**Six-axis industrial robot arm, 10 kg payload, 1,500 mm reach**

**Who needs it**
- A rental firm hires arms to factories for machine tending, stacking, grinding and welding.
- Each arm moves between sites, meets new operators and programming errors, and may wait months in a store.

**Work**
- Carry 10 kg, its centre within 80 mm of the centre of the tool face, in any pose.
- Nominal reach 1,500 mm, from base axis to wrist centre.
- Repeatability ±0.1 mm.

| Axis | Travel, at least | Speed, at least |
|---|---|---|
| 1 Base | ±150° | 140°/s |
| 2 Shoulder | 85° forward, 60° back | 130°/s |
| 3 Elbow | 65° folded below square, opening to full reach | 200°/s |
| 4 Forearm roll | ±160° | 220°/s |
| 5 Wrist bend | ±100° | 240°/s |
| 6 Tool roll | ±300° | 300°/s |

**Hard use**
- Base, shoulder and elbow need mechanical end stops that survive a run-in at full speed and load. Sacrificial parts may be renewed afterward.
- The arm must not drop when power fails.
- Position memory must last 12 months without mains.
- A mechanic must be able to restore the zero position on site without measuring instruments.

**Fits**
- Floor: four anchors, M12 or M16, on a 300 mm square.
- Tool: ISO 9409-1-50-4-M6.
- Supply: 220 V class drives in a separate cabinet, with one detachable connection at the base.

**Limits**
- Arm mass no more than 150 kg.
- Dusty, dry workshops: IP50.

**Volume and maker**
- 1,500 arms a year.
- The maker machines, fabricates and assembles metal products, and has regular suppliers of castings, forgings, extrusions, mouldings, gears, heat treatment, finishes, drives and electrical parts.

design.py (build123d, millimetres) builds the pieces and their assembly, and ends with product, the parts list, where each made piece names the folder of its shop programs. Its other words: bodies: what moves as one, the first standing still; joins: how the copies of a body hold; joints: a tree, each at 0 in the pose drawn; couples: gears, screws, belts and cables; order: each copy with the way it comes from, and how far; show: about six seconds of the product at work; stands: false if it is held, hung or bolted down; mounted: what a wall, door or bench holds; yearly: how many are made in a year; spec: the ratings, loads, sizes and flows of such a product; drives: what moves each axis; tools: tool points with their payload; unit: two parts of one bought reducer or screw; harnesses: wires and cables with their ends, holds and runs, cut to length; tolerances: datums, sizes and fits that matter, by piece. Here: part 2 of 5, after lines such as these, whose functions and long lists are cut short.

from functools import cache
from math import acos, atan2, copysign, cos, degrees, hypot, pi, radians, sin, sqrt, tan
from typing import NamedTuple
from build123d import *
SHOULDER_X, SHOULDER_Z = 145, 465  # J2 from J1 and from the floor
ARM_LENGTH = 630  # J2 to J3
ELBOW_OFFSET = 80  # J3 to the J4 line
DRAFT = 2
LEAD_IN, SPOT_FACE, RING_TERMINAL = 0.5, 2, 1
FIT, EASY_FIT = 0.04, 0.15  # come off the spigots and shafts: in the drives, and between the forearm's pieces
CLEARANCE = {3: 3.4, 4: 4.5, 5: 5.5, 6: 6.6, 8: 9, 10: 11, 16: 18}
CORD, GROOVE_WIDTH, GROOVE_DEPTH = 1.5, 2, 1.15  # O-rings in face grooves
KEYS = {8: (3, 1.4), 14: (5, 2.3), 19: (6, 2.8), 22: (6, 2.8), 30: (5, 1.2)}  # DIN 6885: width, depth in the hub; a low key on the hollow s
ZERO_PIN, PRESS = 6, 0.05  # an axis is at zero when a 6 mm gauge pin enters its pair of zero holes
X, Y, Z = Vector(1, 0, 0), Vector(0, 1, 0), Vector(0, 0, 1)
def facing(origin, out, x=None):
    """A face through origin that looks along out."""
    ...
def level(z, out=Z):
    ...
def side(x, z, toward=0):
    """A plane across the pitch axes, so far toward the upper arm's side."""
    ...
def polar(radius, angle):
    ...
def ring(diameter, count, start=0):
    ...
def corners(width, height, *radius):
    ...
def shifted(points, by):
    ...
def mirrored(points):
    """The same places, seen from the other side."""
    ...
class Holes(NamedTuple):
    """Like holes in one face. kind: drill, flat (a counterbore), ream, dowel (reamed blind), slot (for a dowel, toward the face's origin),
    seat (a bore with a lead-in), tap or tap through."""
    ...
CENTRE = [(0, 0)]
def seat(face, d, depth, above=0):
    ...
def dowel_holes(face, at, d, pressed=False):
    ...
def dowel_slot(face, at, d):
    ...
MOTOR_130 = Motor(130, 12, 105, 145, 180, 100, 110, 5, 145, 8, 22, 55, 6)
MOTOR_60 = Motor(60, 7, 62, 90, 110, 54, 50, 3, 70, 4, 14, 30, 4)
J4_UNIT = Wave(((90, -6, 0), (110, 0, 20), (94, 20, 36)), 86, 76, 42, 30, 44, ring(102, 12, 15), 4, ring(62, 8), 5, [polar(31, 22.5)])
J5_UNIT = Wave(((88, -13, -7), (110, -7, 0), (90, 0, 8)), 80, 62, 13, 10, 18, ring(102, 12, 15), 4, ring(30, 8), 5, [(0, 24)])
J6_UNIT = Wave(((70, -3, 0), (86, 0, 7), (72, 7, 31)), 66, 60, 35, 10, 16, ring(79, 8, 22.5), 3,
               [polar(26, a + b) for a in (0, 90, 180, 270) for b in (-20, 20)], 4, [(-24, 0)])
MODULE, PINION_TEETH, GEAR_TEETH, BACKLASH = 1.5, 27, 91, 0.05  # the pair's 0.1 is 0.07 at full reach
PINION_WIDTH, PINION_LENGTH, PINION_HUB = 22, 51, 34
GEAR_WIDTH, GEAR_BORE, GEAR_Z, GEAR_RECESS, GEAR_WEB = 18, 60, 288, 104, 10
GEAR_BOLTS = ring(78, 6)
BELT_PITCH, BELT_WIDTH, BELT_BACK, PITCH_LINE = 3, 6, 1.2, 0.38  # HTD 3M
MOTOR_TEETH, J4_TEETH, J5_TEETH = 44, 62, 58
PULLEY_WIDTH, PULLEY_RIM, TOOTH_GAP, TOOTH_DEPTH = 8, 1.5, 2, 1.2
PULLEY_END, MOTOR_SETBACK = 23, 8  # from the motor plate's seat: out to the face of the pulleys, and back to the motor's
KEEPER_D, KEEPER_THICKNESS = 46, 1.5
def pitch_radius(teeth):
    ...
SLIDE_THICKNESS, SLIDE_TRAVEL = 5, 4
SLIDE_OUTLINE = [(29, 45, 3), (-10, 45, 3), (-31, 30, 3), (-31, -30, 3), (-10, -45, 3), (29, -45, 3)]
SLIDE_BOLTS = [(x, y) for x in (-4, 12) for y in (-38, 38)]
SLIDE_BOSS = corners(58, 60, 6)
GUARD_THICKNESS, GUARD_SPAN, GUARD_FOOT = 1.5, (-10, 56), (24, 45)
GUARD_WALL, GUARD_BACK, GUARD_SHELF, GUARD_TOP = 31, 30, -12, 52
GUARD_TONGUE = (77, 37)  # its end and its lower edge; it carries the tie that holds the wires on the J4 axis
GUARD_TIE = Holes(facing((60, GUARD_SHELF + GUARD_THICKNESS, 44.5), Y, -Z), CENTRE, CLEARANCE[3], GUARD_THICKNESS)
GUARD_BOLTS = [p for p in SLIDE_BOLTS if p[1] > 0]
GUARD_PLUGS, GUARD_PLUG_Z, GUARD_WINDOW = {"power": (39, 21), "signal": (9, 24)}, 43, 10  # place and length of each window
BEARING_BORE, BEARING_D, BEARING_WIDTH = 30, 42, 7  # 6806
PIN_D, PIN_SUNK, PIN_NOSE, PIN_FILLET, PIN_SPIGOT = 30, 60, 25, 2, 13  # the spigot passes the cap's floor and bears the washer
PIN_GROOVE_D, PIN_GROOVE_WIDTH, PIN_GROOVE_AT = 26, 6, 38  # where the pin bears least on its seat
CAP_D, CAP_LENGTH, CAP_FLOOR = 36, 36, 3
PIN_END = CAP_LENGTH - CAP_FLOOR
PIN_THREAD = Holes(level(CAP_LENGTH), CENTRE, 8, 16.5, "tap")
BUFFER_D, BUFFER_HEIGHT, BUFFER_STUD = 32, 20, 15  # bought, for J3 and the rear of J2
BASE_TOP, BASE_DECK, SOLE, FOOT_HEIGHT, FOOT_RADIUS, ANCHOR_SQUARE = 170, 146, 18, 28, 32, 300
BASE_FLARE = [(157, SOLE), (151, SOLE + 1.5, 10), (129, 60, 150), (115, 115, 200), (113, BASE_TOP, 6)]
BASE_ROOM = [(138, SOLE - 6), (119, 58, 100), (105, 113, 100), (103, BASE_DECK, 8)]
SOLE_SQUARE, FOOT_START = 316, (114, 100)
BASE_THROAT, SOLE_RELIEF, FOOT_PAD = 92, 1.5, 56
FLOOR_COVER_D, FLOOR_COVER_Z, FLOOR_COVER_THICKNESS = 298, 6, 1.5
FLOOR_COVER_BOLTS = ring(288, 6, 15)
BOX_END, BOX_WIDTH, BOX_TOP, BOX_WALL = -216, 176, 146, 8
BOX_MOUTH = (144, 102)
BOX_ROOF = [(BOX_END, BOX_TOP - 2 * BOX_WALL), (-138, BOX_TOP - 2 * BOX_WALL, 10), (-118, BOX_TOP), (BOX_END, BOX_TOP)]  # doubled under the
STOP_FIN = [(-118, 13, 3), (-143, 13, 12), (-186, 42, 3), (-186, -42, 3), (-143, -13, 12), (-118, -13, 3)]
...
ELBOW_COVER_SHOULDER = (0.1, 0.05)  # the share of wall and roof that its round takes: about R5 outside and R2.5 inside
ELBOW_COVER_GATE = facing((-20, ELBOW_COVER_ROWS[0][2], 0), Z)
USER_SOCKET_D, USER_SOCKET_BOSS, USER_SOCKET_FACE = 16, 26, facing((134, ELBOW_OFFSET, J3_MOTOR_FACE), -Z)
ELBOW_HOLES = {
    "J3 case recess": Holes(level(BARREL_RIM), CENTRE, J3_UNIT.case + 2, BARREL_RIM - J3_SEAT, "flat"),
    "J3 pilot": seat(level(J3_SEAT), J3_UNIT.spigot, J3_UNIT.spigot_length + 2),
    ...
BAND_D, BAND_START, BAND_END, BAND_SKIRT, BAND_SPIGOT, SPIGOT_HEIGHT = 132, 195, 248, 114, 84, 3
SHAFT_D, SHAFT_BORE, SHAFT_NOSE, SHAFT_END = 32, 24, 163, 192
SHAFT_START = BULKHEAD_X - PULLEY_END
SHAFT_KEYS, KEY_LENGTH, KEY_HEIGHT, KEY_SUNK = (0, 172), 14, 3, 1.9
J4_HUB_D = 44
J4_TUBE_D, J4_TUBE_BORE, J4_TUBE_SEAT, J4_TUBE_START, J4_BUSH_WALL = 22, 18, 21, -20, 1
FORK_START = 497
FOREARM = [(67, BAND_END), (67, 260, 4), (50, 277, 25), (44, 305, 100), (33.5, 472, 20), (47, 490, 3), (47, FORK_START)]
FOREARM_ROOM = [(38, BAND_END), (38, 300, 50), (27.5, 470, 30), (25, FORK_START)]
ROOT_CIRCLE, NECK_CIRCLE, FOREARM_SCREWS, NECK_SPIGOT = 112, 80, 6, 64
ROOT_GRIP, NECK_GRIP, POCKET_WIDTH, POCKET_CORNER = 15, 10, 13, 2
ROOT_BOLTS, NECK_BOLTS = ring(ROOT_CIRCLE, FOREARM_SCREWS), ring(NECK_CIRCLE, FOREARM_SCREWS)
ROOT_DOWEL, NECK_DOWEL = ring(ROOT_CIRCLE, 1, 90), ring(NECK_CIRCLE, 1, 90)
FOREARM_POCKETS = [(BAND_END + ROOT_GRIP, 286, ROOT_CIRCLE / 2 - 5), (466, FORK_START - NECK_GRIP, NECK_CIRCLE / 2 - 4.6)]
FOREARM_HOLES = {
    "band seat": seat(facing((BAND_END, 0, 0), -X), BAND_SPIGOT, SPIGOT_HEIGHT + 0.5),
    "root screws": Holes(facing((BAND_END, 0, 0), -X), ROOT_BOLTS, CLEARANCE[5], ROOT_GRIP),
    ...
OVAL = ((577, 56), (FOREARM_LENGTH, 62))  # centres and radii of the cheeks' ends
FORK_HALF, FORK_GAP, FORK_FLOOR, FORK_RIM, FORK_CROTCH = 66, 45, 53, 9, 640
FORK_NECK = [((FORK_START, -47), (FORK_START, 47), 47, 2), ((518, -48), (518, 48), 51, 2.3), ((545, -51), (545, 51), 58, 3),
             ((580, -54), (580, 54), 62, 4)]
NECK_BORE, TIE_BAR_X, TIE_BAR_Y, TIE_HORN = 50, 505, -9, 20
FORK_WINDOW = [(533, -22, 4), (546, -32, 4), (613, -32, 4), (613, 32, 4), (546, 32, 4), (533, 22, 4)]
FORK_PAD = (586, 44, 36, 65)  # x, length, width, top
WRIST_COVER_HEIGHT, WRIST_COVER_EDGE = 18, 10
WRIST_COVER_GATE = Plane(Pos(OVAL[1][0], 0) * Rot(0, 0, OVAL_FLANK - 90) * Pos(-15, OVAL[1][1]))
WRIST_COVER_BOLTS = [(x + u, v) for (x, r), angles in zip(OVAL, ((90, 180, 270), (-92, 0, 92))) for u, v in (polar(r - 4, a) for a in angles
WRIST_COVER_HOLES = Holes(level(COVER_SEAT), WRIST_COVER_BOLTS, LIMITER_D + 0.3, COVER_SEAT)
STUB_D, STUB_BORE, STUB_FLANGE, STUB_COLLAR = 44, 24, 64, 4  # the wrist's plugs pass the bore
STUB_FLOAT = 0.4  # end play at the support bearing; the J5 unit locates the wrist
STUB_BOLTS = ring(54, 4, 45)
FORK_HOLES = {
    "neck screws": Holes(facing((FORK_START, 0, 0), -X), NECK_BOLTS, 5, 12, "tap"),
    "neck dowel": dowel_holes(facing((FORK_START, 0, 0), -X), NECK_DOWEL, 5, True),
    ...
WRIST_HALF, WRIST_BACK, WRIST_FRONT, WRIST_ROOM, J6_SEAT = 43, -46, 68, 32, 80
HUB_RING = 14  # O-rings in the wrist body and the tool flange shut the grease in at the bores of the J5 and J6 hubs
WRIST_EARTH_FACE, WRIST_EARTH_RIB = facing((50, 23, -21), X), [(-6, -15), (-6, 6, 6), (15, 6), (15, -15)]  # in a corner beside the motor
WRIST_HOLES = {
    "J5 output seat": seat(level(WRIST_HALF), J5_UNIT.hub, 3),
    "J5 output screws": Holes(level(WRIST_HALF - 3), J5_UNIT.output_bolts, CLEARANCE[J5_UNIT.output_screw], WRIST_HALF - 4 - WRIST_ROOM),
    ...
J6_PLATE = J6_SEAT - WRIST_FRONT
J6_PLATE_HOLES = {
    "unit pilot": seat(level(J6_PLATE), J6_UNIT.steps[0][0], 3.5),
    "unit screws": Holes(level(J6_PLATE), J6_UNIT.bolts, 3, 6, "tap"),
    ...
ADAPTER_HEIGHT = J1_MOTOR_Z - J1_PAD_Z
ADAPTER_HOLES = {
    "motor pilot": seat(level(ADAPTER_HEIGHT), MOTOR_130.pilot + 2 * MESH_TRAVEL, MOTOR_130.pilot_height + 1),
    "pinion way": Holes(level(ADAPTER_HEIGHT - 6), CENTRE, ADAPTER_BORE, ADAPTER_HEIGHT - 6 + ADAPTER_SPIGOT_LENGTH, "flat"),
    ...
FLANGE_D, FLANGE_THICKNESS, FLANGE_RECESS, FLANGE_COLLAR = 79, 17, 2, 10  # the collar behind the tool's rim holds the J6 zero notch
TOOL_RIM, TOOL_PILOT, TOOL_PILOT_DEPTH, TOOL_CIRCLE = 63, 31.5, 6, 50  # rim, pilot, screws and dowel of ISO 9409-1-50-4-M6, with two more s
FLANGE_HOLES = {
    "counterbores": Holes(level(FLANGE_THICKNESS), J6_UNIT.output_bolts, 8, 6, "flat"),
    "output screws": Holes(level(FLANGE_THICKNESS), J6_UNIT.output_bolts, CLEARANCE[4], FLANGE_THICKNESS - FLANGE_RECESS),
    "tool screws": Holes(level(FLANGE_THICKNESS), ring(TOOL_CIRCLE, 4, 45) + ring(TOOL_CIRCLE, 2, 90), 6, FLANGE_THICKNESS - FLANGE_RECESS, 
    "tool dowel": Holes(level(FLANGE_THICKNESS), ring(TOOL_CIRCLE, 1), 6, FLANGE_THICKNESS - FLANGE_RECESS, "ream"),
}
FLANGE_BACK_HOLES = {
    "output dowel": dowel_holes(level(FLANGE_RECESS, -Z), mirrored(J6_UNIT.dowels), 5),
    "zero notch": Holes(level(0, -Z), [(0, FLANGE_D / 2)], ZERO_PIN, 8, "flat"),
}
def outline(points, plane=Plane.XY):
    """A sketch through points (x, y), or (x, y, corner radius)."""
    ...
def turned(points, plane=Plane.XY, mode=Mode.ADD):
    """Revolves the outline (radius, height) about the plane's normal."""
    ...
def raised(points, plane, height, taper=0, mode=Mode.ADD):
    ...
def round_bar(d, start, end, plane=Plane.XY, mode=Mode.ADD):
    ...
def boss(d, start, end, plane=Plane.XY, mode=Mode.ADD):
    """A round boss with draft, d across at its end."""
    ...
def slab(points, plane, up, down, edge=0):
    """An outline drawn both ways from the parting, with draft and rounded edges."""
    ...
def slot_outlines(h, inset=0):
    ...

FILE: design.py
def machine(*patterns):
    """Cuts holes, slots and seats, in the order given."""
    for h in patterns:
        if h.kind == "slot":
            extrude(slot_outlines(h), h.depth, dir=-h.face.z_dir, mode=Mode.SUBTRACT)
            continue
        r, top = h.d / 2, h.above
        shape = [(r, top), (r, -h.depth), (0, -h.depth)]
        if h.kind == "seat":
            shape = [(r + LEAD_IN + top, top), (r, -LEAD_IN), *shape[1:]]
        if h.kind in ("tap", "dowel"):
            shape = [*shape[:2], (h.core / 2, -h.depth), (h.core / 2, -h.drilled), (0, -h.drilled)]
        tool = Solid.revolve(outline([(0, top), *shape], Plane.XZ), 360, Axis.Z)
        add([h.face.location * Pos(x, y) * tool for x, y in h.at], mode=Mode.SUBTRACT)


def section(low, high, half, fullness, inset=0):
    """A full oval that stands on the line low-high of the XY plane, half high to each side; its flanks lean in by the draft."""
    a, b = Vector(low), Vector(high)
    along, reach, half = (b - a).normalized(), (b - a).length / 2 - inset, half - inset
    lean, edges = half * tan(radians(DRAFT)), []
    for way in (1, -1):
        fine = []
        for k in range(401):
            rise = sin(k * pi / 400) ** (2 / fullness) if 0 < k < 400 else 0
            run = copysign(abs(cos(k * pi / 400)) ** (2 / fullness), 200 - k)
            fine.append((a + b) / 2 + along * (reach - lean * rise) * run + Z * way * half * rise)
        path = Wire.make_polygon(fine, close=False)
        ends = [(Z * way * half * s - along * lean).normalized() * path.length / 12 for s in (1, -1)]
        edges.append(Edge.make_spline([path @ (k / 12) for k in range(13)], ends, parameters=list(range(13)), scale=False))
    return Face(Wire(edges))


def two_circles(first, second, plane=Plane.XY):
    """The outline round two circles (x, radius) on the X axis."""
    (x0, r0), (x1, r1) = first, second
    u, v = polar(1, degrees(acos((r0 - r1) / (x1 - x0))))
    with BuildSketch() as sketch:
        with BuildLine():
            rear = ThreePointArc((x0 + r0 * u, r0 * v), (x0 - r0, 0), (x0 + r0 * u, -r0 * v))
            front = ThreePointArc((x1 + r1 * u, -r1 * v), (x1 + r1, 0), (x1 + r1 * u, r1 * v))
            Line(rear @ 1, front @ 0)
            Line(front @ 1, rear @ 0)
        make_face()
    return plane * sketch.face()


def oval(z, inset=0):
    return two_circles(*((x, r - inset) for x, r in OVAL), level(z))


def lean(height):
    return abs(height) * tan(radians(DRAFT))


# ---------------------------------------------------------------- castings
# Each has a body (stock is what the foundry adds on machined faces) and a room, which a sand core forms.
# The foundry delivers the aluminium ones solution treated and aged to T6.
@cache
def base_body(stock=0):
    r, half, height = FOOT_RADIUS, BOX_WIDTH / 2, BOX_TOP - SOLE
    with BuildPart() as part:
        with BuildSketch(level(SOLE, -Z)) as sole:
            Rectangle(SOLE_SQUARE, SOLE_SQUARE)
            with GridLocations(ANCHOR_SQUARE, ANCHOR_SQUARE, 2, 2):
                Circle(r)
            fillet([v for v in sole.vertices() if min(abs(v.X), abs(v.Y)) < ANCHOR_SQUARE / 2 - 20], 90)
        extrude(amount=SOLE - SOLE_RELIEF, taper=DRAFT)
        with BuildSketch(level(SOLE)):
            with GridLocations(2 * FOOT_START[0] + 100, 2 * FOOT_START[1] + 100, 2, 2):
                RectangleRounded(100, 100, 10)
            add(sole.sketch_local, mode=Mode.INTERSECT)
        extrude(amount=FOOT_HEIGHT - SOLE, taper=2 * DRAFT)
        fillet(part.edges().group_by(Axis.Z)[-1], 2)
        turned([(0, SOLE), *BASE_FLARE, (0, BASE_TOP)])
        for x, y in corners(ANCHOR_SQUARE, ANCHOR_SQUARE):
            boss(FOOT_PAD, SOLE_RELIEF, -stock, facing((x, y, 0), Z))
        raised([(-half, SOLE), (half, SOLE), (half - lean(height), BOX_TOP, 10), (lean(height) - half, BOX_TOP, 10)],
               Plane.YZ.offset(BOX_END), -BOX_END - 40)
        raised(shifted(corners(24, 30, 4), (STOP_FIN[0][0] + 4, 0)), level(BOX_TOP), BASE_TOP - BOX_TOP - 1, DRAFT)
        top = outline(STOP_FIN)
        loft([level(z) * Face(top.wire().offset_2d(grown)) for z, grown in STOP_FIN_ROWS], ruled=True)
    return part.part


@cache
def base_room():
    half = BOX_WIDTH / 2 - BOX_WALL - 3
    with BuildPart() as part:
        round_bar(FLOOR_COVER_D + 2, 0, FLOOR_COVER_Z)
        turned([(0, 0), (BASE_ROOM[0][0], 0), *BASE_ROOM, (BASE_THROAT / 2, BASE_DECK), (BASE_THROAT / 2, BASE_TOP), (0, BASE_TOP)])
        raised(corners(2 * half, BOX_TOP - SOLE - 2 * BOX_WALL, 6), BOX_FACE.offset(-15), BOX_END + 60)
        extrude(outline(BOX_ROOF, Plane.XZ), half, both=True, mode=Mode.SUBTRACT)
        raised(corners(*BOX_MOUTH, 8), BOX_FACE, -20)
    return part.part


def make_base():
    with BuildPart() as part:
        add(base_body())
        add(base_room(), mode=Mode.SUBTRACT)
        machine(*BASE_HOLES.values())
    return part.part


@cache
def turret_body(stock=0):
    shoulder, (mx, my), w = side(SHOULDER_X, SHOULDER_Z), J1_MOTOR_AT, J1_PAD_WIDTH / 2
    with BuildPart() as part:
        turned(TURRET_DRUM)
        turned(CABLE_HOOD)
        extrude(outline(DRUM_UNDERSIDE, Plane.YZ), 140, both=True, mode=Mode.SUBTRACT)
        add(slab(UPRIGHT, side(0, 0), UPRIGHT_NEAR, UPRIGHT_FAR, 4))
        raised(mirrored(UPRIGHT_PANEL), side(0, 0, UPRIGHT_NEAR).reverse(), UPRIGHT_PANEL_DEPTH, 30, Mode.SUBTRACT)
        turned([(0, -UPRIGHT_FAR), (SHOULDER_RADIUS - 12, -UPRIGHT_FAR, 3), (SHOULDER_RADIUS, 0),
                (SHOULDER_RADIUS - lean(SHOULDER_RIM), SHOULDER_RIM, 3), (0, SHOULDER_RIM)], shoulder)
        add(slab(ZERO_LUG, shoulder, 16, 8, 2))
        add(slab([*((x, z - stock - 1) for x, z in PEG_LUG[:2]), *PEG_LUG[1:]], side(0, 0), PEG_LUG_WIDTH / 2, PEG_LUG_WIDTH / 2))
        for x in TURRET_RIBS:
            rib = corners(RIB_WIDTH + 3, RIB_Z[1] - RIB_Z[0], 5)
            add(slab(rib, side(x, sum(RIB_Z) / 2 + 1.5, RIB_REACH - 50), 50, 5, 2.5))
        raised([(mx - w - 5, 262, 20), (mx + w + 5, 262, 20), (mx + w + 5, J1_PAD_Z + 5, 6), (mx - w - 5, J1_PAD_Z + 5, 6)],
               side(0, 0), -J1_PAD_END, 1.2)
        backing = extrude(outline(BUFFER_BACKING, side(0, 0, UPRIGHT_NEAR)), 60, taper=1.2, mode=Mode.PRIVATE)
        add(backing & extrude(outline(BACKING_SIDE, Plane.YZ), 100, both=True, mode=Mode.PRIVATE))
        raised(corners(CABLE_PLATE_SIZE[0] + 2, CABLE_PLATE_SIZE[1] + 2, 4), CABLE_FACE.offset(-3), 3 + stock, DRAFT)
        raised(corners(*STOP_PAD_SIZE, 3), STOP_PAD_FACE.offset(UPRIGHT_NEAR - STRIKER_Z), STRIKER_Z - UPRIGHT_NEAR + stock, DRAFT)
    return part.part


@cache
def turret_room():
    with BuildPart() as part:
        turned([(0, 236), (GEAR_ROOM[0][0], 236), *GEAR_ROOM])
        for x, y in ADAPTER_BOLTS:
            round_bar(16, 300, 312, facing((J1_MOTOR_AT[0] + x, J1_MOTOR_AT[1] + y, 0), Z), Mode.SUBTRACT)
        round_bar(PINION_ROOM, PINION_FLOOR, J1_PAD_Z + 6, facing((*J1_MOTOR_AT, 0), Z))
        raised(UPRIGHT_ROOM, side(0, 0, UPRIGHT_WALL - UPRIGHT_FAR - 2), UPRIGHT_NEAR + UPRIGHT_FAR - 2 * UPRIGHT_WALL + 2)
        raised(corners(*CABLE_WINDOW, 8), CABLE_FACE.offset(4), -18)
    return part.part


def make_turret():
    (mx, my), r = J1_MOTOR_AT, J1_PAD_FACED / 2
    with BuildPart() as part:
        add(turret_body())
        add(turret_room(), mode=Mode.SUBTRACT)
        round_bar(J2_TUNNEL, -UPRIGHT_FAR, SHOULDER_RIM, side(SHOULDER_X, SHOULDER_Z), Mode.SUBTRACT)
        with BuildSketch(level(J1_PAD_Z)):
            with Locations((mx, my + r)):
                SlotCenterToCenter(2 * r, 2 * r, rotation=90)
        extrude(amount=8, mode=Mode.SUBTRACT)
        raised(corners(60, PEG_LUG_WIDTH + 4), facing((PEG_X + 3, 0, PEG_Z), -Z), 5, mode=Mode.SUBTRACT)
        machine(*TURRET_HOLES.values())
    return part.part


def arm_contour(z, at_hubs, at_waist):
    (r2, r3), (a2, a3) = (r - at_hubs for r in ARM_HUBS), ARM_FRONT_LEAVES
    elbow = Vector(ARM_LENGTH, 0)
    with BuildSketch() as sketch:
        with BuildLine():
            low = CenterArc((0, 0), r2, 90, 180 + a2)
            high = CenterArc(elbow, r3, -90 - a3, 178 + a3)
            Spline(low @ 1, *((x, y + at_waist) for x, y in ARM_FRONT), high @ 0, tangents=(low % 1, high % 0))
            Spline(high @ 1, *((x, y - at_waist) for x, y in ARM_REAR), low @ 0, tangents=(high % 1, low % 0))
        make_face()
    return level(z) * sketch.face()


def scoop(grown=0):
    """The spindle that leaves the long hollow in the arm's face."""
    r = (SCOOP_WIDTH ** 2 / 4 + SCOOP_DEPTH ** 2) / 2 / SCOOP_DEPTH
    with BuildPart() as part:
        with BuildSketch(facing((*SCOOP_AT, ARM_OUTER + r - SCOOP_DEPTH), -Y)):
            Ellipse(SCOOP_LENGTH * r / SCOOP_WIDTH + grown, r + grown)
            split(bisect_by=Plane.XZ, keep=Keep.BOTTOM)
        revolve(axis=Axis((*SCOOP_AT, ARM_OUTER + r - SCOOP_DEPTH), X))
    return part.part


def j3_lug():
    """Its flanks are the seats of the two buffers."""
    root = [face.origin + face.z_dir * lean(ARM_PARTING - J3_STOP_Z) + face.x_dir * way * edge * (BUFFER_D / 2 + 2)
            for face, way in zip(J3_BUFFER_SEATS, (1, -1)) for edge in (-1, 1)]
    hollow = Vector(ARM_LENGTH, 0) + polar(J3_STOP_RADIUS - BUFFER_D / 2, sum(J3_STOP_ANGLES) / 2)
    raised([*((p.X, -p.Y, 3) for p in root), (hollow.X, -hollow.Y, 60)], level(ARM_PARTING, -Z), ARM_PARTING - J3_LUG_END, DRAFT)


@cache
def arm_body(stock=0):
    with BuildPart() as part:
        loft([arm_contour(*row) for row in ARM_BACK])
        loft([arm_contour(*row) for row in ARM_CROWN])
        add(scoop(), mode=Mode.SUBTRACT)
        boss(2 * ARM_HUBS[0] - 8, ARM_INNER + 3, ARM_INNER - stock)
        turned([(0, ARM_INNER - stock), (J3_COLLAR[0][0], ARM_INNER - stock), *J3_COLLAR[1:], (0, J3_COLLAR[-1][1])], facing((ARM_LENGTH, 0, 0), Z, -X))
        for x, y in ARM_PADS:
            raised(corners(19, ARM_PAD_SPAN, 2), facing((x, y, ARM_OUTER - 1), Z), ARM_PAD_HEIGHT, 20)
        for x, y in ARM_HOLES["accessory holes"].at:
            turned([(0, -4), (11, -4), (9, ARM_PAD_HEIGHT, 1), (0, ARM_PAD_HEIGHT)], facing((x, y, ARM_OUTER), Z))
        raised([(x, -y, 5) for x, y in STRIKER], level(ARM_PARTING, -Z), ARM_PARTING - STRIKER_Z, DRAFT)
        j3_lug()
        for angle in COLLAR_RIB_ANGLES:
            raised(COLLAR_RIB, facing((ARM_LENGTH, 0, ARM_PARTING), Z, polar(1, angle)), COLLAR_RIB_TOP - ARM_PARTING, 2 * DRAFT)
        boss(14, ARM_PARTING, ARM_INNER, facing((*J3_ZERO_AT, 0), Z))
    return part.part


@cache
def arm_room():
    floor, roof = ARM_INNER + 2 + ARM_WALL, ARM_OUTER - ARM_WALL
    under_crown = [(x, y - copysign(9, y) * (100 < x < 500), *r) for x, y, *r in ARM_ROOM]
    with BuildPart() as part:
        loft([outline(ARM_ROOM, level(floor)), outline(ARM_ROOM, level(roof - 11)), outline(under_crown, level(roof))], ruled=True)
        add(scoop(ARM_WALL), mode=Mode.SUBTRACT)
        for doubled in (STRIKER_FLOOR, J3_LUG_FLOOR):
            raised(doubled, level(floor), ARM_WALL, 30, Mode.SUBTRACT)
        for x, (r, pocket_floor) in zip((0, ARM_LENGTH), ARM_POCKETS):
            round_bar(2 * r + 8, floor, pocket_floor + 5, facing((x, 0, 0), Z), Mode.SUBTRACT)
            turned([(0, pocket_floor), (r - lean(ARM_OUTER - pocket_floor), pocket_floor, 4), (r, ARM_OUTER), (0, ARM_OUTER)], facing((x, 0, 0), Z))
    return part.part


def make_upper_arm():
    with BuildPart() as part:
        add(arm_body())
        add(arm_room(), mode=Mode.SUBTRACT)
        machine(*ARM_HOLES.values())
    return part.part


@cache
def elbow_body(stock=0):
    with BuildPart() as part:
        loft([section(*row) for row in ELBOW_ROWS])
        turned(BARREL, facing((0, 0, 0), Z, -Y))
        if stock:
            boss(2 * (BARREL[1][0] - lean(stock)), J3_MOTOR_FACE, J3_MOTOR_FACE - stock, facing((0, 0, 0), Z, -Y))
        for ear, root in zip(ELBOW_EARS, EAR_ROOT):
            with BuildPart():
                raised(ear, level(root), BARREL_RIM - 2 - root, DRAFT)
                raised(corners(2 * SEAM_LENGTH, 2 * EAR_OVERHANG), SEAM_FACE, 50, mode=Mode.SUBTRACT)
        for x, top, half in ELBOW_BOSSES:
            add(slab([(x - 13, top - 34), (x + 11, top - 34), (x + 10, top, 5), (x - 10, top, 5)], Plane.XY, half, half, 3))
        raised(ELBOW_CHEEK, level(48), CHEEK_FACE - 48, 18)
        raised(CHEEK_RIB, level(50), CHEEK_RIB_FACE - 50, 2 * DRAFT)
        boss(INLET_PAD, 40, INLET_FACE + stock, facing((*INLET_AT, 0), Z))
        boss(INSPECTION_BOSS, 55, INLET_FACE, facing((*INSPECTION_AT, 0), Z))
        boss(J3_GLAND_BOSS, -50, J3_MOTOR_FACE - stock, facing((*J3_GLAND_AT, 0), Z))
        boss(USER_SOCKET_BOSS, -15, stock, USER_SOCKET_FACE)
        turned([(0, NOSE_COLLAR[0][1]), *NOSE_COLLAR, (0, NOSE_X)], facing((0, ELBOW_OFFSET, 0), X))
        add(slab(BARREL_LUG, BARREL_LUG_FACE, *BARREL_LUG_SPAN))
    return part.part

@cache
def elbow_room():
    j4_line = facing((0, ELBOW_OFFSET, 0), X)
    with BuildPart() as bulkhead:  # carries the J4 motor and the drive shaft's bearing
        with BuildSketch(j4_line.offset(BULKHEAD_X - 2)):
            with Locations((14, 0)):
                Rectangle(140, 150)
            add(outline([(27, -20, 3), (37, -20), (37, -32, 3), (120, -32), (120, 32), (37, 32, 3), (37, 20), (27, 20, 3)]), mode=Mode.SUBTRACT)
            with Locations((5, 53), (5, -53)):
                RectangleRounded(56, 44, 8, mode=Mode.SUBTRACT)
            Circle(BEARING_D / 2 - 2.5, mode=Mode.SUBTRACT)
        extrude(amount=BULKHEAD_THICKNESS + 2)
        turned(sleeve(BEARING_D - 5, SHAFT_GUARD_D + 10, BULKHEAD_X, SHAFT_GUARD_BOSS), j4_line)
    with BuildPart() as part:
        loft([section(*row, ELBOW_WALL + 1 if k else SEAM_RIM) for k, row in enumerate(ELBOW_ROWS)])
        round_bar(300, NOSE_X - NOSE_WALL, NOSE_X + 1, j4_line, Mode.SUBTRACT)
        round_bar(NOSE_THROAT, NOSE_X - NOSE_WALL - 2, NOSE_X, j4_line)
        turned([(0, -70), (66, -70), (66, -46), (40, -46), (40, 33), (86, 33), (86, 70), (0, 70)], facing((0, 0, 0), Z, -Y), Mode.SUBTRACT)
        turned(BARREL_ROOM, facing((0, 0, 0), Z, -Y))
        add(bulkhead.part, mode=Mode.SUBTRACT)
        round_bar(INLET_PAD, INLET_FACE - 14, INLET_FACE, facing((*INLET_AT, 0), Z), Mode.SUBTRACT)
        round_bar(INLET_HOLE, 40, INLET_FACE, facing((*INLET_AT, 0), Z))
        for x, y in ELBOW_COVER_BOLTS:
            round_bar(16, -16, 1, Plane(SEAM_FACE.location * Pos(x, y)), Mode.SUBTRACT)
        raised(ELBOW_EARTH_PAD, SEAM_FACE.offset(1), -17, mode=Mode.SUBTRACT)
    return part.part


def make_elbow_housing():
    with BuildPart() as part:
        add(elbow_body())
        add(elbow_room(), mode=Mode.SUBTRACT)
        round_bar(J3_TUNNEL, J3_MOTOR_FACE, BARREL_RIM, mode=Mode.SUBTRACT)
        raised(LEDGE, Plane.YZ.offset(BULKHEAD_X), -3, mode=Mode.SUBTRACT)
        machine(*ELBOW_HOLES.values())
    return part.part


@cache
def forearm_body():
    with BuildPart() as part:
        turned([(0, BAND_END), *FOREARM, (0, FORK_START)], Plane.YZ)
    return part.part


@cache
def forearm_room():
    with BuildPart() as part:
        turned([(0, BAND_END), *FOREARM_ROOM, (0, FORK_START)], Plane.YZ)
    return part.part


def make_forearm():
    with BuildPart() as part:
        add(forearm_body())
        add(forearm_room(), mode=Mode.SUBTRACT)
        for start, end, floor in FOREARM_POCKETS:
            for y, z in ring(2, FOREARM_SCREWS):
                raised(corners(end - start, POCKET_WIDTH, POCKET_CORNER), facing(((start + end) / 2, y * floor, z * floor), (0, y, z)), 20, mode=Mode.SUBTRACT)
        machine(*FOREARM_HOLES.values())
    return part.part


@cache
def fork_body(stock=0):
    x, length, width, top = FORK_PAD
    with BuildPart() as part:
        loft([oval(-FORK_HALF - stock, lean(stock)), oval(0, -1.5), oval(FORK_HALF + stock, lean(stock))], ruled=True)
        loft([section(*row) for row in FORK_NECK])
        add(slab([(x - length / 2, 50), (x + length / 2, 50), (x + length / 2, top, 2), (x - length / 2, top, 2)], Plane.XY, width / 2, width / 2))
    return part.part


@cache
def fork_room(stock=0):
    with BuildPart() as part:
        raised([(520, -26, 6), (560, -46, 20), (FORK_CROTCH - 7, -50, 6), (FORK_CROTCH - 7, 50, 6), (560, 46, 20), (520, 26, 6)],
               level(-FORK_GAP), 2 * FORK_GAP)
        raised([(515, -24), (540, -FORK_GAP - 1), (700, -FORK_GAP - 1), (700, FORK_GAP + 1), (540, FORK_GAP + 1), (515, 24)],
               Plane.XZ.offset(-60), 120, mode=Mode.INTERSECT)
        round_bar(NECK_BORE, FORK_START - SPIGOT_HEIGHT, 530, Plane.YZ)
        raised(corners(8, 8, 3), facing((TIE_BAR_X, TIE_BAR_Y, -40), Z), 80, mode=Mode.SUBTRACT)
        round_bar(7, 0, TIE_HORN, facing((TIE_BAR_X, TIE_BAR_Y, 0), X), Mode.SUBTRACT)
        raised(FORK_WINDOW, level(-FORK_HALF), 2 * FORK_HALF)
        for way in (1, -1):
            loft([oval(way * (FORK_FLOOR + stock), FORK_RIM), oval(way * (FORK_HALF + stock), FORK_RIM)])
    return part.part


def make_fork():
    with BuildPart() as part:
        add(fork_body())
        r = (NECK_SPIGOT - EASY_FIT) / 2
        turned([(0, 1), (r, 1), (r, LEAD_IN - SPIGOT_HEIGHT), (r - LEAD_IN, -SPIGOT_HEIGHT), (0, -SPIGOT_HEIGHT)], Plane.YZ.offset(FORK_START))
        add(fork_room(), mode=Mode.SUBTRACT)
        add(fork_slot(), mode=Mode.SUBTRACT)
        machine(*FORK_HOLES.values())
    return part.part


def fork_slot():
    with BuildPart() as part:
        raised([(FORK_CROTCH, -FORK_GAP, 5), (800, -FORK_GAP), (800, FORK_GAP), (FORK_CROTCH, FORK_GAP, 5)], Plane.XZ.offset(-80), 160)
    return part.part


@cache
def wrist_body(stock=0):
    w, front = WRIST_HALF + 0.5, WRIST_FRONT + 2 + stock
    return slab([(front, -w), (front, w), (WRIST_BACK, w, 30), (WRIST_BACK, -w, 30)], Plane.XY, WRIST_HALF + stock, WRIST_HALF + stock)


@cache
def wrist_room(past=0):
    with BuildPart() as part:
        raised(corners(2 * WRIST_ROOM + 4, 2 * WRIST_ROOM, 20), Plane.YZ.offset(WRIST_BACK), WRIST_FRONT - WRIST_BACK + past)
        raised([(200, -38), (200, 38), (WRIST_BACK + 6, 38, 24), (WRIST_BACK + 6, -38, 24)], level(-40), 80, mode=Mode.INTERSECT)
        raised(WRIST_EARTH_RIB, WRIST_EARTH_FACE.offset(0.5), -17, mode=Mode.SUBTRACT)
    return part.part


def make_wrist_body():
    with BuildPart() as part:
        add(wrist_body())
        split(bisect_by=Plane.YZ.offset(WRIST_FRONT), keep=Keep.BOTTOM)
        add(wrist_room(), mode=Mode.SUBTRACT)
        machine(*WRIST_HOLES.values())
        groove(HUB_RING, WRIST_HALF - WRIST_HOLES["J5 output seat"].depth, -1)
    return part.part


# ---------------------------------------------------------------- covers and buffers
@cache
def wrist_cover_body(inset=0):
    """The outside, or with inset the room under it."""
    top = WRIST_COVER_HEIGHT - inset
    with BuildPart() as part:
        extrude(oval(0, inset), top, taper=DRAFT)
        fillet(part.faces().sort_by(Axis.Z)[-1].edges(), WRIST_COVER_EDGE - inset)
        if inset:
            raised(corners(GATE_WIDTH + 10, 2 * (GATE_RELIEF + GATE_LAND), 2), WRIST_COVER_GATE, top, -DRAFT, Mode.SUBTRACT)
        for x, y in WRIST_COVER_BOLTS:
            out = Vector(x - min(max(x, OVAL[0][0]), OVAL[1][0]), y)
            w = 3.5 + inset * 0.7
            notch = [(12, -w), (12, w), (-w, w, w - 0.5), (-w, -w, w - 0.5)]
            wider = [(u + copysign(0.7, u), v + copysign(0.7, v), *(f + 0.7 for f in r)) for u, v, *r in notch]
            loft([outline(notch, facing((x, y, 0 if inset else COVER_SEAT), Z, out)), outline(wider, facing((x, y, WRIST_COVER_HEIGHT + 1), Z, out))],
                 mode=Mode.SUBTRACT)
    return part.part


def make_wrist_cover():
    with BuildPart() as part:
        add(wrist_cover_body())
        add(wrist_cover_body(COVER_WALL), mode=Mode.SUBTRACT)
        machine(WRIST_COVER_HOLES)
    return part.part


@cache
def elbow_cover_body(inset=0):
    """The outside, or with inset the room under it."""
    drops = (0, inset * 0.5, inset)
    insets = (inset * (GATE_RELIEF + GATE_LAND) / COVER_WALL, inset, inset * 0.4)
    rim, shoulder, crown = ((u0, h0 - drop, u1, h1 - drop, half, n, by) for ((u0, h0), (u1, h1), half, n), drop, by in zip(ELBOW_COVER_ROWS, drops, insets))
    share = ELBOW_COVER_SHOULDER[bool(inset)]

    def contour(down, up):
        """So much of the way from the shoulder down to the rim, and up to the crown."""
        row = [s + (r - s) * down + (c - s) * up for r, s, c in zip(rim, shoulder, crown)]
        return Plane.XZ * section(row[:2], row[2:4], *row[4:])

    with BuildPart() as part:
        loft([contour(1, 0), contour(share, 0)], ruled=True)
        loft([contour(share, 0), contour(share / 4, share / 4), contour(0, share)])
        loft([contour(0, share), contour(0, 1)], ruled=True)
        for x, y in ELBOW_COVER_BOLTS:
            w, at_corner = 5 + inset * 0.8, abs(x) > abs(y)
            mouth, out = w if at_corner else w + 24, (copysign(at_corner, x), copysign(1, y))
            notch = [(20, -mouth), (20, mouth), (-w, w, w - 0.5), (-w, -w, w - 0.5)]
            wider = [(u + copysign(1.4, u), v + copysign(1.4, v), *(f + 1.4 for f in r)) for u, v, *r in notch]
            loft([outline(notch, facing((x, y, 0 if inset else COVER_SEAT), Z, out)), outline(wider, facing((x, y, 40), Z, out))], mode=Mode.SUBTRACT)
            if inset:  # each screw's pocket runs into wall and roof with a round
                fillet(part.edges(Select.NEW).filter_by(lambda e: e.center().Z > 1), inset / 2)
    return part.part


def make_elbow_cover():
    with BuildPart() as part:
        add(elbow_cover_body())
        add(elbow_cover_body(COVER_WALL), mode=Mode.SUBTRACT)
        machine(ELBOW_COVER_HOLES)
    return part.part


CAP_OUTSIDE = [(0, 0), (CAP_D / 2 + 0.2, 0), (CAP_D / 2 - 0.2, CAP_LENGTH, 4), (0, CAP_LENGTH)]
CAP_ROOM = [(0, 0), (PIN_NOSE / 2 + PIN_FILLET, 0), (PIN_NOSE / 2 + 0.3, PIN_FILLET), (PIN_NOSE / 2, PIN_END), (PIN_SPIGOT / 2 + 0.1, PIN_END),
            (PIN_SPIGOT / 2, CAP_LENGTH), (0, CAP_LENGTH)]
TOE_FACE = Plane.YZ.offset(TOE_END)
FRONT_BUFFER_HOLES = [Holes(TOE_FACE, FRONT_BUFFER_BOLTS, 11, TOE_END - STOP_BAR_END - FRONT_BUFFER_GRIP, "flat"),
                      Holes(TOE_FACE, FRONT_BUFFER_BOLTS, BUFFER_SLEEVE[1], TOE_END - STOP_BAR_END)]


def make_stop_cap():
    with BuildPart() as part:
        turned(CAP_OUTSIDE)
        turned(CAP_ROOM, mode=Mode.SUBTRACT)
    return part.part


def make_j2_front_buffer():
    with BuildPart() as part:
        raised(FRONT_BUFFER, Plane.XY, STOP_BAR_HEIGHT)
        raised(FRONT_BUFFER_STEP, level(FRONT_BUFFER_WEB), STOP_BAR_HEIGHT, mode=Mode.SUBTRACT)
        machine(*FRONT_BUFFER_HOLES)
    return part.part


# ---------------------------------------------------------------- turned and milled pieces
def eased(points):
    """An outline whose corners marked (r, z, LEAD) are broken by the lead-in."""
    out = []
    for before, p, after in zip([points[-1], *points], points, [*points[1:], points[0]]):
        if p[-1] is LEAD:
            here = Vector(p[:2])
            out += [tuple(here + (Vector(q[:2]) - here).normalized() * LEAD_IN)[:2] for q in (before, after)]
        else:
            out.append(p)
    return out


LEAD = "lead-in"
J4_OUTPUT_X = NOSE_X + J4_UNIT.output
TEETH_START = PULLEY_END - PULLEY_WIDTH
J5_HUB_START = -J5_UNIT.steps[0][1] + 0.5
STUB_LENGTH = FORK_FLOOR - WRIST_HALF + BEARING_WIDTH
J1_TUBE_LENGTH = J1_TUBE_TOP - J1_OUTPUT_Z


def tip_radius(teeth):
    return MODULE * (teeth + 2) / 2


def pulley_radius(teeth):
    return round(pitch_radius(teeth) - PITCH_LINE, 2)


# Half sections (radius, height) of the turned pieces.
PINION = eased([(MOTOR_130.shaft / 2, 0, LEAD), (PINION_HUB / 2, 0, LEAD), (PINION_HUB / 2, PINION_LENGTH - PINION_WIDTH),
                (tip_radius(PINION_TEETH), PINION_LENGTH - PINION_WIDTH), (tip_radius(PINION_TEETH), PINION_LENGTH, LEAD),
                (MOTOR_130.shaft / 2, PINION_LENGTH)])
CENTRE_GEAR = eased([(GEAR_BORE / 2, 0, LEAD), (tip_radius(GEAR_TEETH), 0), (tip_radius(GEAR_TEETH), GEAR_WIDTH, LEAD),
                     (GEAR_RECESS / 2, GEAR_WIDTH, LEAD), (GEAR_RECESS / 2, GEAR_WEB), (GEAR_BORE / 2, GEAR_WEB)])
J1_TUBE = eased([(J1_TUBE_BORE / 2, -J1_TUBE_COLLAR, LEAD), (J1_TUBE_FLANGE / 2, -J1_TUBE_COLLAR), (J1_TUBE_FLANGE / 2, 0), (J1_TUBE_D / 2, 0),
                 (J1_TUBE_D / 2, J1_TUBE_LENGTH - J1_SEAL_LEAD[1]), (J1_TUBE_D / 2 - J1_SEAL_LEAD[0], J1_TUBE_LENGTH), (J1_TUBE_BORE / 2, J1_TUBE_LENGTH, LEAD)])
BAND = eased([(J4_TUBE_SEAT / 2, J4_OUTPUT_X, LEAD), (J4_UNIT.hub / 2, J4_OUTPUT_X), (J4_UNIT.hub / 2, J4_OUTPUT_X - 3, LEAD), (49, J4_OUTPUT_X - 3),
              (49, 222), (BAND_SKIRT / 2, 222), (BAND_SKIRT / 2, BAND_START, LEAD), (BAND_D / 2, BAND_START, LEAD), (BAND_D / 2, BAND_END, LEAD),
              ((BAND_SPIGOT - EASY_FIT) / 2, BAND_END), ((BAND_SPIGOT - EASY_FIT) / 2, BAND_END + SPIGOT_HEIGHT, LEAD), (J4_TUBE_SEAT / 2, BAND_END + SPIGOT_HEIGHT)])
J4_TUBE = eased([(J4_TUBE_BORE / 2, J4_TUBE_START, LEAD), (J4_TUBE_D / 2 - J4_SEAL_LEAD[0], J4_TUBE_START),
                 (J4_TUBE_D / 2, J4_TUBE_START + J4_SEAL_LEAD[1]), (J4_TUBE_D / 2, J4_OUTPUT_X),
                 ((J4_TUBE_SEAT + PRESS) / 2, J4_OUTPUT_X), ((J4_TUBE_SEAT + PRESS) / 2, BAND_END + SPIGOT_HEIGHT, LEAD),
                 (J4_TUBE_BORE / 2, BAND_END + SPIGOT_HEIGHT, LEAD)])
J4_SHAFT = eased([(SHAFT_BORE / 2, SHAFT_START), (BEARING_BORE / 2, SHAFT_START, LEAD), (BEARING_BORE / 2, BULKHEAD_X + BEARING_WIDTH),
                  (SHAFT_D / 2, BULKHEAD_X + BEARING_WIDTH), (SHAFT_D / 2, SHAFT_NOSE), ((J4_UNIT.hollow - FIT) / 2, SHAFT_NOSE),
                  ((J4_UNIT.hollow - FIT) / 2, SHAFT_END, LEAD), (SHAFT_BORE / 2, SHAFT_END)])
STUB = eased([(STUB_BORE / 2, -STUB_COLLAR, LEAD), (STUB_FLANGE / 2, -STUB_COLLAR, LEAD), (STUB_FLANGE / 2, 0), ((STUB_D - FIT) / 2, 0),
              ((STUB_D - FIT) / 2, FORK_FLOOR - FORK_GAP, LEAD), (16.5, FORK_FLOOR - FORK_GAP), (16.5, STUB_LENGTH - BEARING_WIDTH - STUB_FLOAT),
              (BEARING_BORE / 2, STUB_LENGTH - BEARING_WIDTH - STUB_FLOAT),
              (BEARING_BORE / 2, STUB_LENGTH, LEAD), (STUB_BORE / 2, STUB_LENGTH, LEAD)])
TOOL_FLANGE = eased([(0, FLANGE_RECESS), (J6_UNIT.hub / 2, FLANGE_RECESS), (J6_UNIT.hub / 2, 0, LEAD), (FLANGE_D / 2, 0, LEAD),
                     (FLANGE_D / 2, FLANGE_COLLAR, LEAD), (TOOL_RIM / 2, FLANGE_COLLAR), (TOOL_RIM / 2, FLANGE_THICKNESS, LEAD),
                     (TOOL_PILOT / 2, FLANGE_THICKNESS, LEAD),
                     (TOOL_PILOT / 2, FLANGE_THICKNESS - TOOL_PILOT_DEPTH), (0, FLANGE_THICKNESS - TOOL_PILOT_DEPTH)])
STOP_PIN = eased([(0, -PIN_SUNK), ((PIN_D - FIT) / 2, -PIN_SUNK, LEAD), ((PIN_D - FIT) / 2, 0), (PIN_NOSE / 2, 0, PIN_FILLET), (PIN_NOSE / 2, PIN_END, LEAD),
                  (PIN_SPIGOT / 2, PIN_END), (PIN_SPIGOT / 2, CAP_LENGTH), (0, CAP_LENGTH)])


def pulley_section(teeth, bore, hub):
    """Heights count from the motor plate's seat; hub is the outline ahead of the rim."""
    r = pulley_radius(teeth)
    return eased([(bore / 2, hub[0][1] if hub else TEETH_START - PULLEY_RIM, LEAD), *hub, (round(r) + 2, TEETH_START - PULLEY_RIM),
                  (round(r) + 2, TEETH_START), (r, TEETH_START), (r, PULLEY_END), (bore / 2, PULLEY_END)])


MOTOR_PULLEY = pulley_section(MOTOR_TEETH, MOTOR_60.shaft, [(14, MOTOR_60.pilot_height + 1 - MOTOR_SETBACK), (14, TEETH_START - PULLEY_RIM)])
J4_PULLEY = pulley_section(J4_TEETH, BEARING_BORE, [(16, 0), (16, 3), (J4_HUB_D / 2, 3), (J4_HUB_D / 2, TEETH_START - PULLEY_RIM)])
J5_PULLEY = pulley_section(J5_TEETH, MOTOR_60.shaft, [])


def set_screw_hole(d, bore, z):
    """A radial M4 hole over the key."""
    return Holes(facing((d / 2, 0, z), X, Z), CENTRE, 4, (d - bore) / 2, "tap through")


J4_PULLEY_HOLE = set_screw_hole(J4_HUB_D, BEARING_BORE, 8)
J4_INPUT_HOLE = set_screw_hole(J4_UNIT.shaft, J4_UNIT.hollow, INSPECTION_AT[0] - NOSE_X)
GEAR_HOLES = Holes(level(GEAR_WEB), GEAR_BOLTS, CLEARANCE[5], GEAR_WEB)
J1_TUBE_HOLES = Holes(level(-J1_TUBE_COLLAR, -Z), J1_TUBE_BOLTS, CLEARANCE[4], J1_TUBE_COLLAR)
STUB_HOLES = Holes(level(-STUB_COLLAR, -Z), STUB_BOLTS, CLEARANCE[4], STUB_COLLAR)
BAND_HOLES = {
    "output screws": Holes(level(BAND_END + SPIGOT_HEIGHT), J4_UNIT.output_bolts, CLEARANCE[5], BAND_END + SPIGOT_HEIGHT - J4_OUTPUT_X),
    "forearm screws": Holes(level(BAND_END), ROOT_BOLTS, 5, 12, "tap"),
    "forearm dowel": dowel_holes(level(BAND_END), mirrored(ROOT_DOWEL), 5, True),
}
BAND_SLOT = dowel_slot(level(J4_OUTPUT_X, -Z), mirrored(J4_UNIT.dowels), 5)
BAND_NOTCH = Holes(facing((0, -BAND_D / 2, J4_ZERO[0]), -Y), CENTRE, ZERO_PIN, BAND_D / 2 - J4_ZERO[1], "flat")
STOP_BAR_HOLES = {
    "counterbores": Holes(level(STOP_BAR_HEIGHT), STOP_BAR_BOLTS, 18, 11, "flat"),
    "screws": Holes(level(STOP_BAR_HEIGHT), STOP_BAR_BOLTS, CLEARANCE[10], STOP_BAR_HEIGHT),
    "dowels": dowel_holes(level(0, -Z), mirrored(STOP_BAR_DOWELS), 12),
    "buffer screws": Holes(Plane.YZ.offset(STOP_BAR_END), FRONT_BUFFER_BOLTS, 5, 8.5, "tap"),
}
SLIDE_HOLES = {
    "motor pilot": seat(level(-MOTOR_SETBACK, -Z), MOTOR_60.pilot, MOTOR_SETBACK + SLIDE_THICKNESS),
    "motor screws": Holes(level(-MOTOR_SETBACK, -Z), MOTOR_60.bolts, 4, MOTOR_SETBACK + SLIDE_THICKNESS, "tap through"),
}
SLIDE_SLOT = corners(CLEARANCE[4] + SLIDE_TRAVEL, CLEARANCE[4], 2)


def keyway(shaft, start, end, mode=Mode.SUBTRACT, play=0):
    width, depth = KEYS[shaft]
    with Locations((0, 0, start)):
        Box(shaft / 2 + depth - 5 * play, width - play, end - start, align=(Align.MIN, Align.CENTER, Align.MIN), mode=mode)


def spur_outline(teeth):
    """Involute teeth, 20 degrees; a tooth lies on the X axis."""
    pitch, angle = MODULE * teeth / 2, radians(20)
    base, root, tip = pitch * cos(angle), pitch - 1.25 * MODULE, tip_radius(teeth) + 0.1
    foot = max(base, root)

    def half_angle(r):
        a = acos(min(base / r, 1))
        return degrees((pi * MODULE / 2 - BACKLASH) / 2 / pitch + tan(angle) - angle - tan(a) + a)

    radii = [foot + (tip - foot) * k / 4 for k in range(5)]
    with BuildSketch() as sketch:
        with BuildLine():
            for middle in (360 * k / teeth for k in range(teeth)):
                for way in (-1, 1):
                    Spline([polar(r, middle + way * half_angle(r)) for r in radii])
                    if foot > root:
                        Line(polar(root, middle + way * half_angle(foot)), polar(foot, middle + way * half_angle(foot)))
                Line(polar(tip, middle - half_angle(tip)), polar(tip, middle + half_angle(tip)))
                CenterArc((0, 0), root, middle + half_angle(foot), 360 / teeth - 2 * half_angle(foot))
        make_face()
    return sketch.face()


def make_j1_pinion():
    with BuildPart() as part:
        turned(PINION)
        extrude(spur_outline(PINION_TEETH), PINION_LENGTH, dir=Z, mode=Mode.INTERSECT)
        keyway(MOTOR_130.shaft, 0, PINION_LENGTH)
    return part.part


def make_centre_gear():
    with BuildPart() as part:
        turned(CENTRE_GEAR)
        extrude(spur_outline(GEAR_TEETH), GEAR_WIDTH, dir=Z, mode=Mode.INTERSECT)
        machine(GEAR_HOLES)
    return part.part


def turned_piece(half_section, *patterns):
    with BuildPart() as part:
        turned(half_section)
        machine(*patterns)
    return part.part


def make_j1_cable_tube():
    with BuildPart() as part:
        turned(J1_TUBE)
        turned(sleeve(TUBE_RING, J1_TUBE_D, TUBE_RING_Z - GROOVE_WIDTH / 2, TUBE_RING_Z + GROOVE_WIDTH / 2), mode=Mode.SUBTRACT)
        machine(J1_TUBE_HOLES)
    return part.part


def make_stop_pin():
    with BuildPart() as part:
        turned(STOP_PIN)
        turned(sleeve(PIN_GROOVE_D, PIN_D, -PIN_GROOVE_WIDTH / 2, PIN_GROOVE_WIDTH / 2), level(-PIN_GROOVE_AT), Mode.SUBTRACT)
        machine(PIN_THREAD)
    return part.part


def make_shaft_guard():
    return turned_piece(sleeve(SHAFT_GUARD_D - 2 * SHAFT_GUARD_WALL, SHAFT_GUARD_D, *SHAFT_GUARD_ENDS))


def make_j4_cable_tube():
    return turned_piece(J4_TUBE)


def make_j4_band():
    return turned_piece(BAND, *BAND_HOLES.values(), BAND_SLOT, BAND_NOTCH)


def make_j5_stub():
    return turned_piece(STUB, STUB_HOLES)


def make_tool_flange():
    with BuildPart() as part:
        turned(TOOL_FLANGE)
        groove(HUB_RING, FLANGE_RECESS, 1)
        machine(*FLANGE_HOLES.values(), *FLANGE_BACK_HOLES.values())
    return part.part


def shaft_key():
    """It lies in the J4 shaft on the +x side."""
    with BuildPart() as part:
        with BuildSketch(facing((BEARING_BORE / 2 - KEY_SUNK, 0, 0), X, Z)):
            SlotOverall(KEY_LENGTH, KEYS[BEARING_BORE][0])
        extrude(amount=KEY_HEIGHT)
    return part.part


def make_j4_shaft():
    with BuildPart() as part:
        turned(J4_SHAFT)
        add([Pos(0, 0, z) * shaft_key() for z in SHAFT_KEYS], mode=Mode.SUBTRACT)
    return part.part


def pulley(half_section, teeth, *patterns):
    with BuildPart() as part:
        turned(half_section)
        with BuildSketch(level(TEETH_START)):
            with PolarLocations(pulley_radius(teeth) - TOOTH_DEPTH + TOOTH_GAP, teeth):
                SlotCenterToCenter(TOOTH_GAP, TOOTH_GAP)
        extrude(amount=PULLEY_WIDTH, mode=Mode.SUBTRACT)
        machine(*patterns)
        keyway(2 * min(r for r, _ in half_section), -MOTOR_SETBACK, PULLEY_END)
    return part.part


def make_motor_pulley():
    return pulley(MOTOR_PULLEY, MOTOR_TEETH)


def make_j4_pulley():
    return pulley(J4_PULLEY, J4_TEETH, J4_PULLEY_HOLE)


def make_j5_pulley():
    return pulley(J5_PULLEY, J5_TEETH)


def spigot(d, length):
    turned(eased([(0, -length), ((d - FIT) / 2, -length, LEAD), ((d - FIT) / 2, 0), (0, 0)]))


def make_motor_adapter():
    with BuildPart() as part:
        raised(corners(MOTOR_130.frame, MOTOR_130.frame, 12), level(ADAPTER_HEIGHT), -ADAPTER_PLATE)
        round_bar(ADAPTER_BOSS, 0, ADAPTER_HEIGHT - ADAPTER_PLATE)
        spigot(ADAPTER_SPIGOT, ADAPTER_SPIGOT_LENGTH)
        groove(ADAPTER_RING, 0, 1)
        machine(*ADAPTER_HOLES.values())
    return part.part


def make_j6_plate():
    with BuildPart() as part:
        raised(corners(2 * WRIST_HALF, 2 * WRIST_HALF, 3), Plane.XY, J6_PLATE)
        spigot(WRIST_HOLES["plate pilot"].d, SPIGOT_HEIGHT)
        machine(*J6_PLATE_HOLES.values())
    return part.part


def make_motor_plate():
    with BuildPart() as part:
        raised(SLIDE_OUTLINE, Plane.XY, SLIDE_THICKNESS)
        raised(SLIDE_BOSS, Plane.XY, -MOTOR_SETBACK)
        for at in SLIDE_BOLTS:
            raised(shifted(SLIDE_SLOT, at), Plane.XY, SLIDE_THICKNESS, mode=Mode.SUBTRACT)
        machine(*SLIDE_HOLES.values())
    return part.part


def make_stop_bar():
    with BuildPart() as part:
        raised(STOP_BAR_OUTLINE, Plane.XY, STOP_BAR_HEIGHT)
        machine(*STOP_BAR_HOLES.values())
    return part.part


# ---------------------------------------------------------------- sheet pieces
class Blank(NamedTuple):
    """A flat piece: its rim (corners, or a diameter), round holes (d, places), windows, and tapped holes."""
    thickness: float
    rim: object
    holes: list
    windows: tuple = ()
    tapped: tuple = ()

CELL_STRAP_BOLTS = shifted([(-CELL_STRAP.span / 2, 0), (CELL_STRAP.span / 2, 0)], CELL_AT)
EARTH_STUD_AT = (62, 2.5)
PANEL = Blank(PANEL_THICKNESS, corners(*PANEL_SIZE, 8), [(CLEARANCE[5], PANEL_BOLTS)],
              (shifted(corners(*SOCKET_WINDOW, 2), SOCKET_AT), shifted(corners(*HATCH_WINDOW, 2), HATCH_AT)),
              (Holes(level(PANEL_THICKNESS), SOCKET_BOLTS + shifted(HATCH_BOLTS, HATCH_AT), 4, PANEL_THICKNESS, "tap through"),
               Holes(level(PANEL_THICKNESS), [EARTH_STUD_AT], 5, PANEL_THICKNESS, "tap through")))
HATCH = Blank(PANEL_THICKNESS, corners(*HATCH_SIZE, 16), [(CLEARANCE[4], HATCH_BOLTS)], (),
              (Holes(level(PANEL_THICKNESS), shifted(mirrored(BOARD_BOLTS), BOARD_AT) + CELL_STRAP_BOLTS, 3, PANEL_THICKNESS, "tap through"),))
CABLE_PLATE = Blank(PLATE_THICKNESS, corners(*CABLE_PLATE_SIZE, 4),
                    [(CLEARANCE[4], CABLE_PLATE_BOLTS), (FITTING_THREAD + 0.5, CENTRE), (BLIND_PLUG_D + 0.3, [BLIND_PLUG_AT])])
INLET_PLATE = Blank(PLATE_THICKNESS, INLET_D, [(CLEARANCE[4], INLET_BOLTS), (FITTING_THREAD + 0.5, CENTRE)])
FLOOR_COVER = Blank(FLOOR_COVER_THICKNESS, FLOOR_COVER_D, [(CLEARANCE[4], FLOOR_COVER_BOLTS)])
RATING_PLATE = Blank(RATING_THICKNESS, corners(*RATING_SIZE, 2), [(CLEARANCE[3], RATING_BOLTS)])
KEEPER = Blank(KEEPER_THICKNESS, KEEPER_D, [(CLEARANCE[4], CENTRE)])
PINION_KEEPER = Blank(3, 32, [(CLEARANCE[6], CENTRE)])


def flat_piece(blank):
    with BuildPart() as part:
        with BuildSketch():
            if isinstance(blank.rim, list):
                add(outline(blank.rim))
            else:
                Circle(blank.rim / 2)
            for d, places in blank.holes:
                with Locations(*places):
                    Circle(d / 2, mode=Mode.SUBTRACT)
            for window in blank.windows:
                add(outline(window), mode=Mode.SUBTRACT)
        extrude(amount=blank.thickness)
        machine(*blank.tapped)
    return part.part


def make_connector_panel():
    return flat_piece(PANEL)


def make_cable_plate():
    return flat_piece(CABLE_PLATE)


def make_inlet_plate():
    return flat_piece(INLET_PLATE)


def make_floor_cover():
    return flat_piece(FLOOR_COVER)


def make_rating_plate():
    return flat_piece(RATING_PLATE)


def make_pulley_keeper():
    return flat_piece(KEEPER)


def make_pinion_keeper():
    return flat_piece(PINION_KEEPER)


def make_battery_hatch():
    return flat_piece(HATCH)


def make_belt_guard():
    """Every bend has an inner radius of one thickness."""
    t, (start, end), (foot_end, toe), (tip, edge), floor = GUARD_THICKNESS, GUARD_SPAN, GUARD_FOOT, GUARD_TONGUE, SLIDE_THICKNESS
    steps = [(toe, floor), (GUARD_WALL, floor, 2 * t), (GUARD_WALL, GUARD_BACK, t), (GUARD_SHELF, GUARD_BACK, 2 * t), (GUARD_SHELF, GUARD_TOP),
             (GUARD_SHELF + t, GUARD_TOP), (GUARD_SHELF + t, GUARD_BACK + t, t), (GUARD_WALL + t, GUARD_BACK + t, 2 * t), (GUARD_WALL + t, floor + t, t), (toe, floor + t)]
    with BuildPart() as part:
        raised(steps, Plane.YZ.offset(start), end - start)
        raised([(foot_end, GUARD_WALL), (end, GUARD_WALL), (end, toe), (foot_end, toe)], level(floor), 4 * t, mode=Mode.SUBTRACT)
        raised([(end, edge), (tip, edge, 2), (tip, GUARD_TOP, 2), (end, GUARD_TOP)], side(0, 0, -GUARD_SHELF), -t)
        for x, length in GUARD_PLUGS.values():
            raised(corners(length, GUARD_WINDOW, 0.5), facing((x, GUARD_SHELF, GUARD_PLUG_Z), Y), t, mode=Mode.SUBTRACT)
        machine(Holes(level(floor + t), GUARD_BOLTS, CLEARANCE[4], t), GUARD_TIE)
    return part.part


def gate_notch(gate):
    """gate: a place on the rim's outer edge, with y outward."""
    return [(*tuple(gate.from_local_coords((u, v)))[:2], r) for u, v, r in GATE_NOTCH]


def elbow_gasket_rim():
    rim, quarter = ELBOW_GASKET[0], len(ELBOW_GASKET[0]) // 4
    return [*rim[:quarter], *gate_notch(ELBOW_COVER_GATE), *rim[quarter:]]


def make_wrist_gasket():
    with BuildPart() as part:
        with BuildSketch():
            add(oval(0))
            add(oval(0, FORK_RIM), mode=Mode.SUBTRACT)
            add(outline([(GATE_WIDTH, 1), (GATE_WIDTH, 0), *GATE_NOTCH, (-GATE_WIDTH, 0), (-GATE_WIDTH, 1)], WRIST_COVER_GATE), mode=Mode.SUBTRACT)
            with Locations(*WRIST_COVER_BOLTS):
                Circle(WRIST_COVER_HOLES.d / 2, mode=Mode.SUBTRACT)
        extrude(amount=GASKET)
    return part.part


def make_elbow_gasket():
    return flat_piece(Blank(GASKET, elbow_gasket_rim(), [(ELBOW_COVER_HOLES.d, ELBOW_COVER_BOLTS)], ELBOW_GASKET[1:]))


def make_battery_board():
    return flat_piece(Blank(BOARD_THICKNESS, corners(*BOARD_SIZE), [(3.2, BOARD_BOLTS)]))


def hat(size):
    """The feet lie on z = 0; every bend has an inner radius of one thickness."""
    t, a, b, h = size.thickness, size.inside / 2, size.length / 2, size.height
    right = [(a, h, t), (a, 0, 2 * t), (b, 0), (b, t), (a + t, t, t), (a + t, h + t, 2 * t)]
    with BuildPart() as part:
        extrude(outline(right + [(-x, *rest) for x, *rest in right[::-1]], Plane.XZ), size.width / 2, both=True)
        if size.tabs:
            width, span, drop = size.tabs
            end = [(span / 2, h, t), (span / 2, h - drop), (span / 2 + t, h - drop), (span / 2 + t, h + t, 2 * t)]
            extrude(outline(end + [(-y, *rest) for y, *rest in end[::-1]], Plane.YZ), width / 2, both=True)
        for slot in size.slots:
            raised(slot, level(h), t, mode=Mode.SUBTRACT)
        machine(Holes(level(t), [(-size.span / 2, 0), (size.span / 2, 0)], size.hole, t))
    return part.part


def make_cable_bridge():
    return hat(BRIDGE)


def make_cell_strap():
    return hat(CELL_STRAP)


# ---------------------------------------------------------------- bought servo motors: mounting face on z = 0, shaft toward +z, sockets toward +x
def motor_casing(m, start, end):
    """A square body whose corners are hollowed for the driver."""
    with BuildSketch(level(-start)) as sketch:
        Rectangle(m.frame, m.frame)
        Circle(m.circle / 2, mode=Mode.INTERSECT)
        with Locations(*m.bolts):
            Circle(m.screw + 0.5, mode=Mode.SUBTRACT)
    extrude(sketch.sketch, start - end)
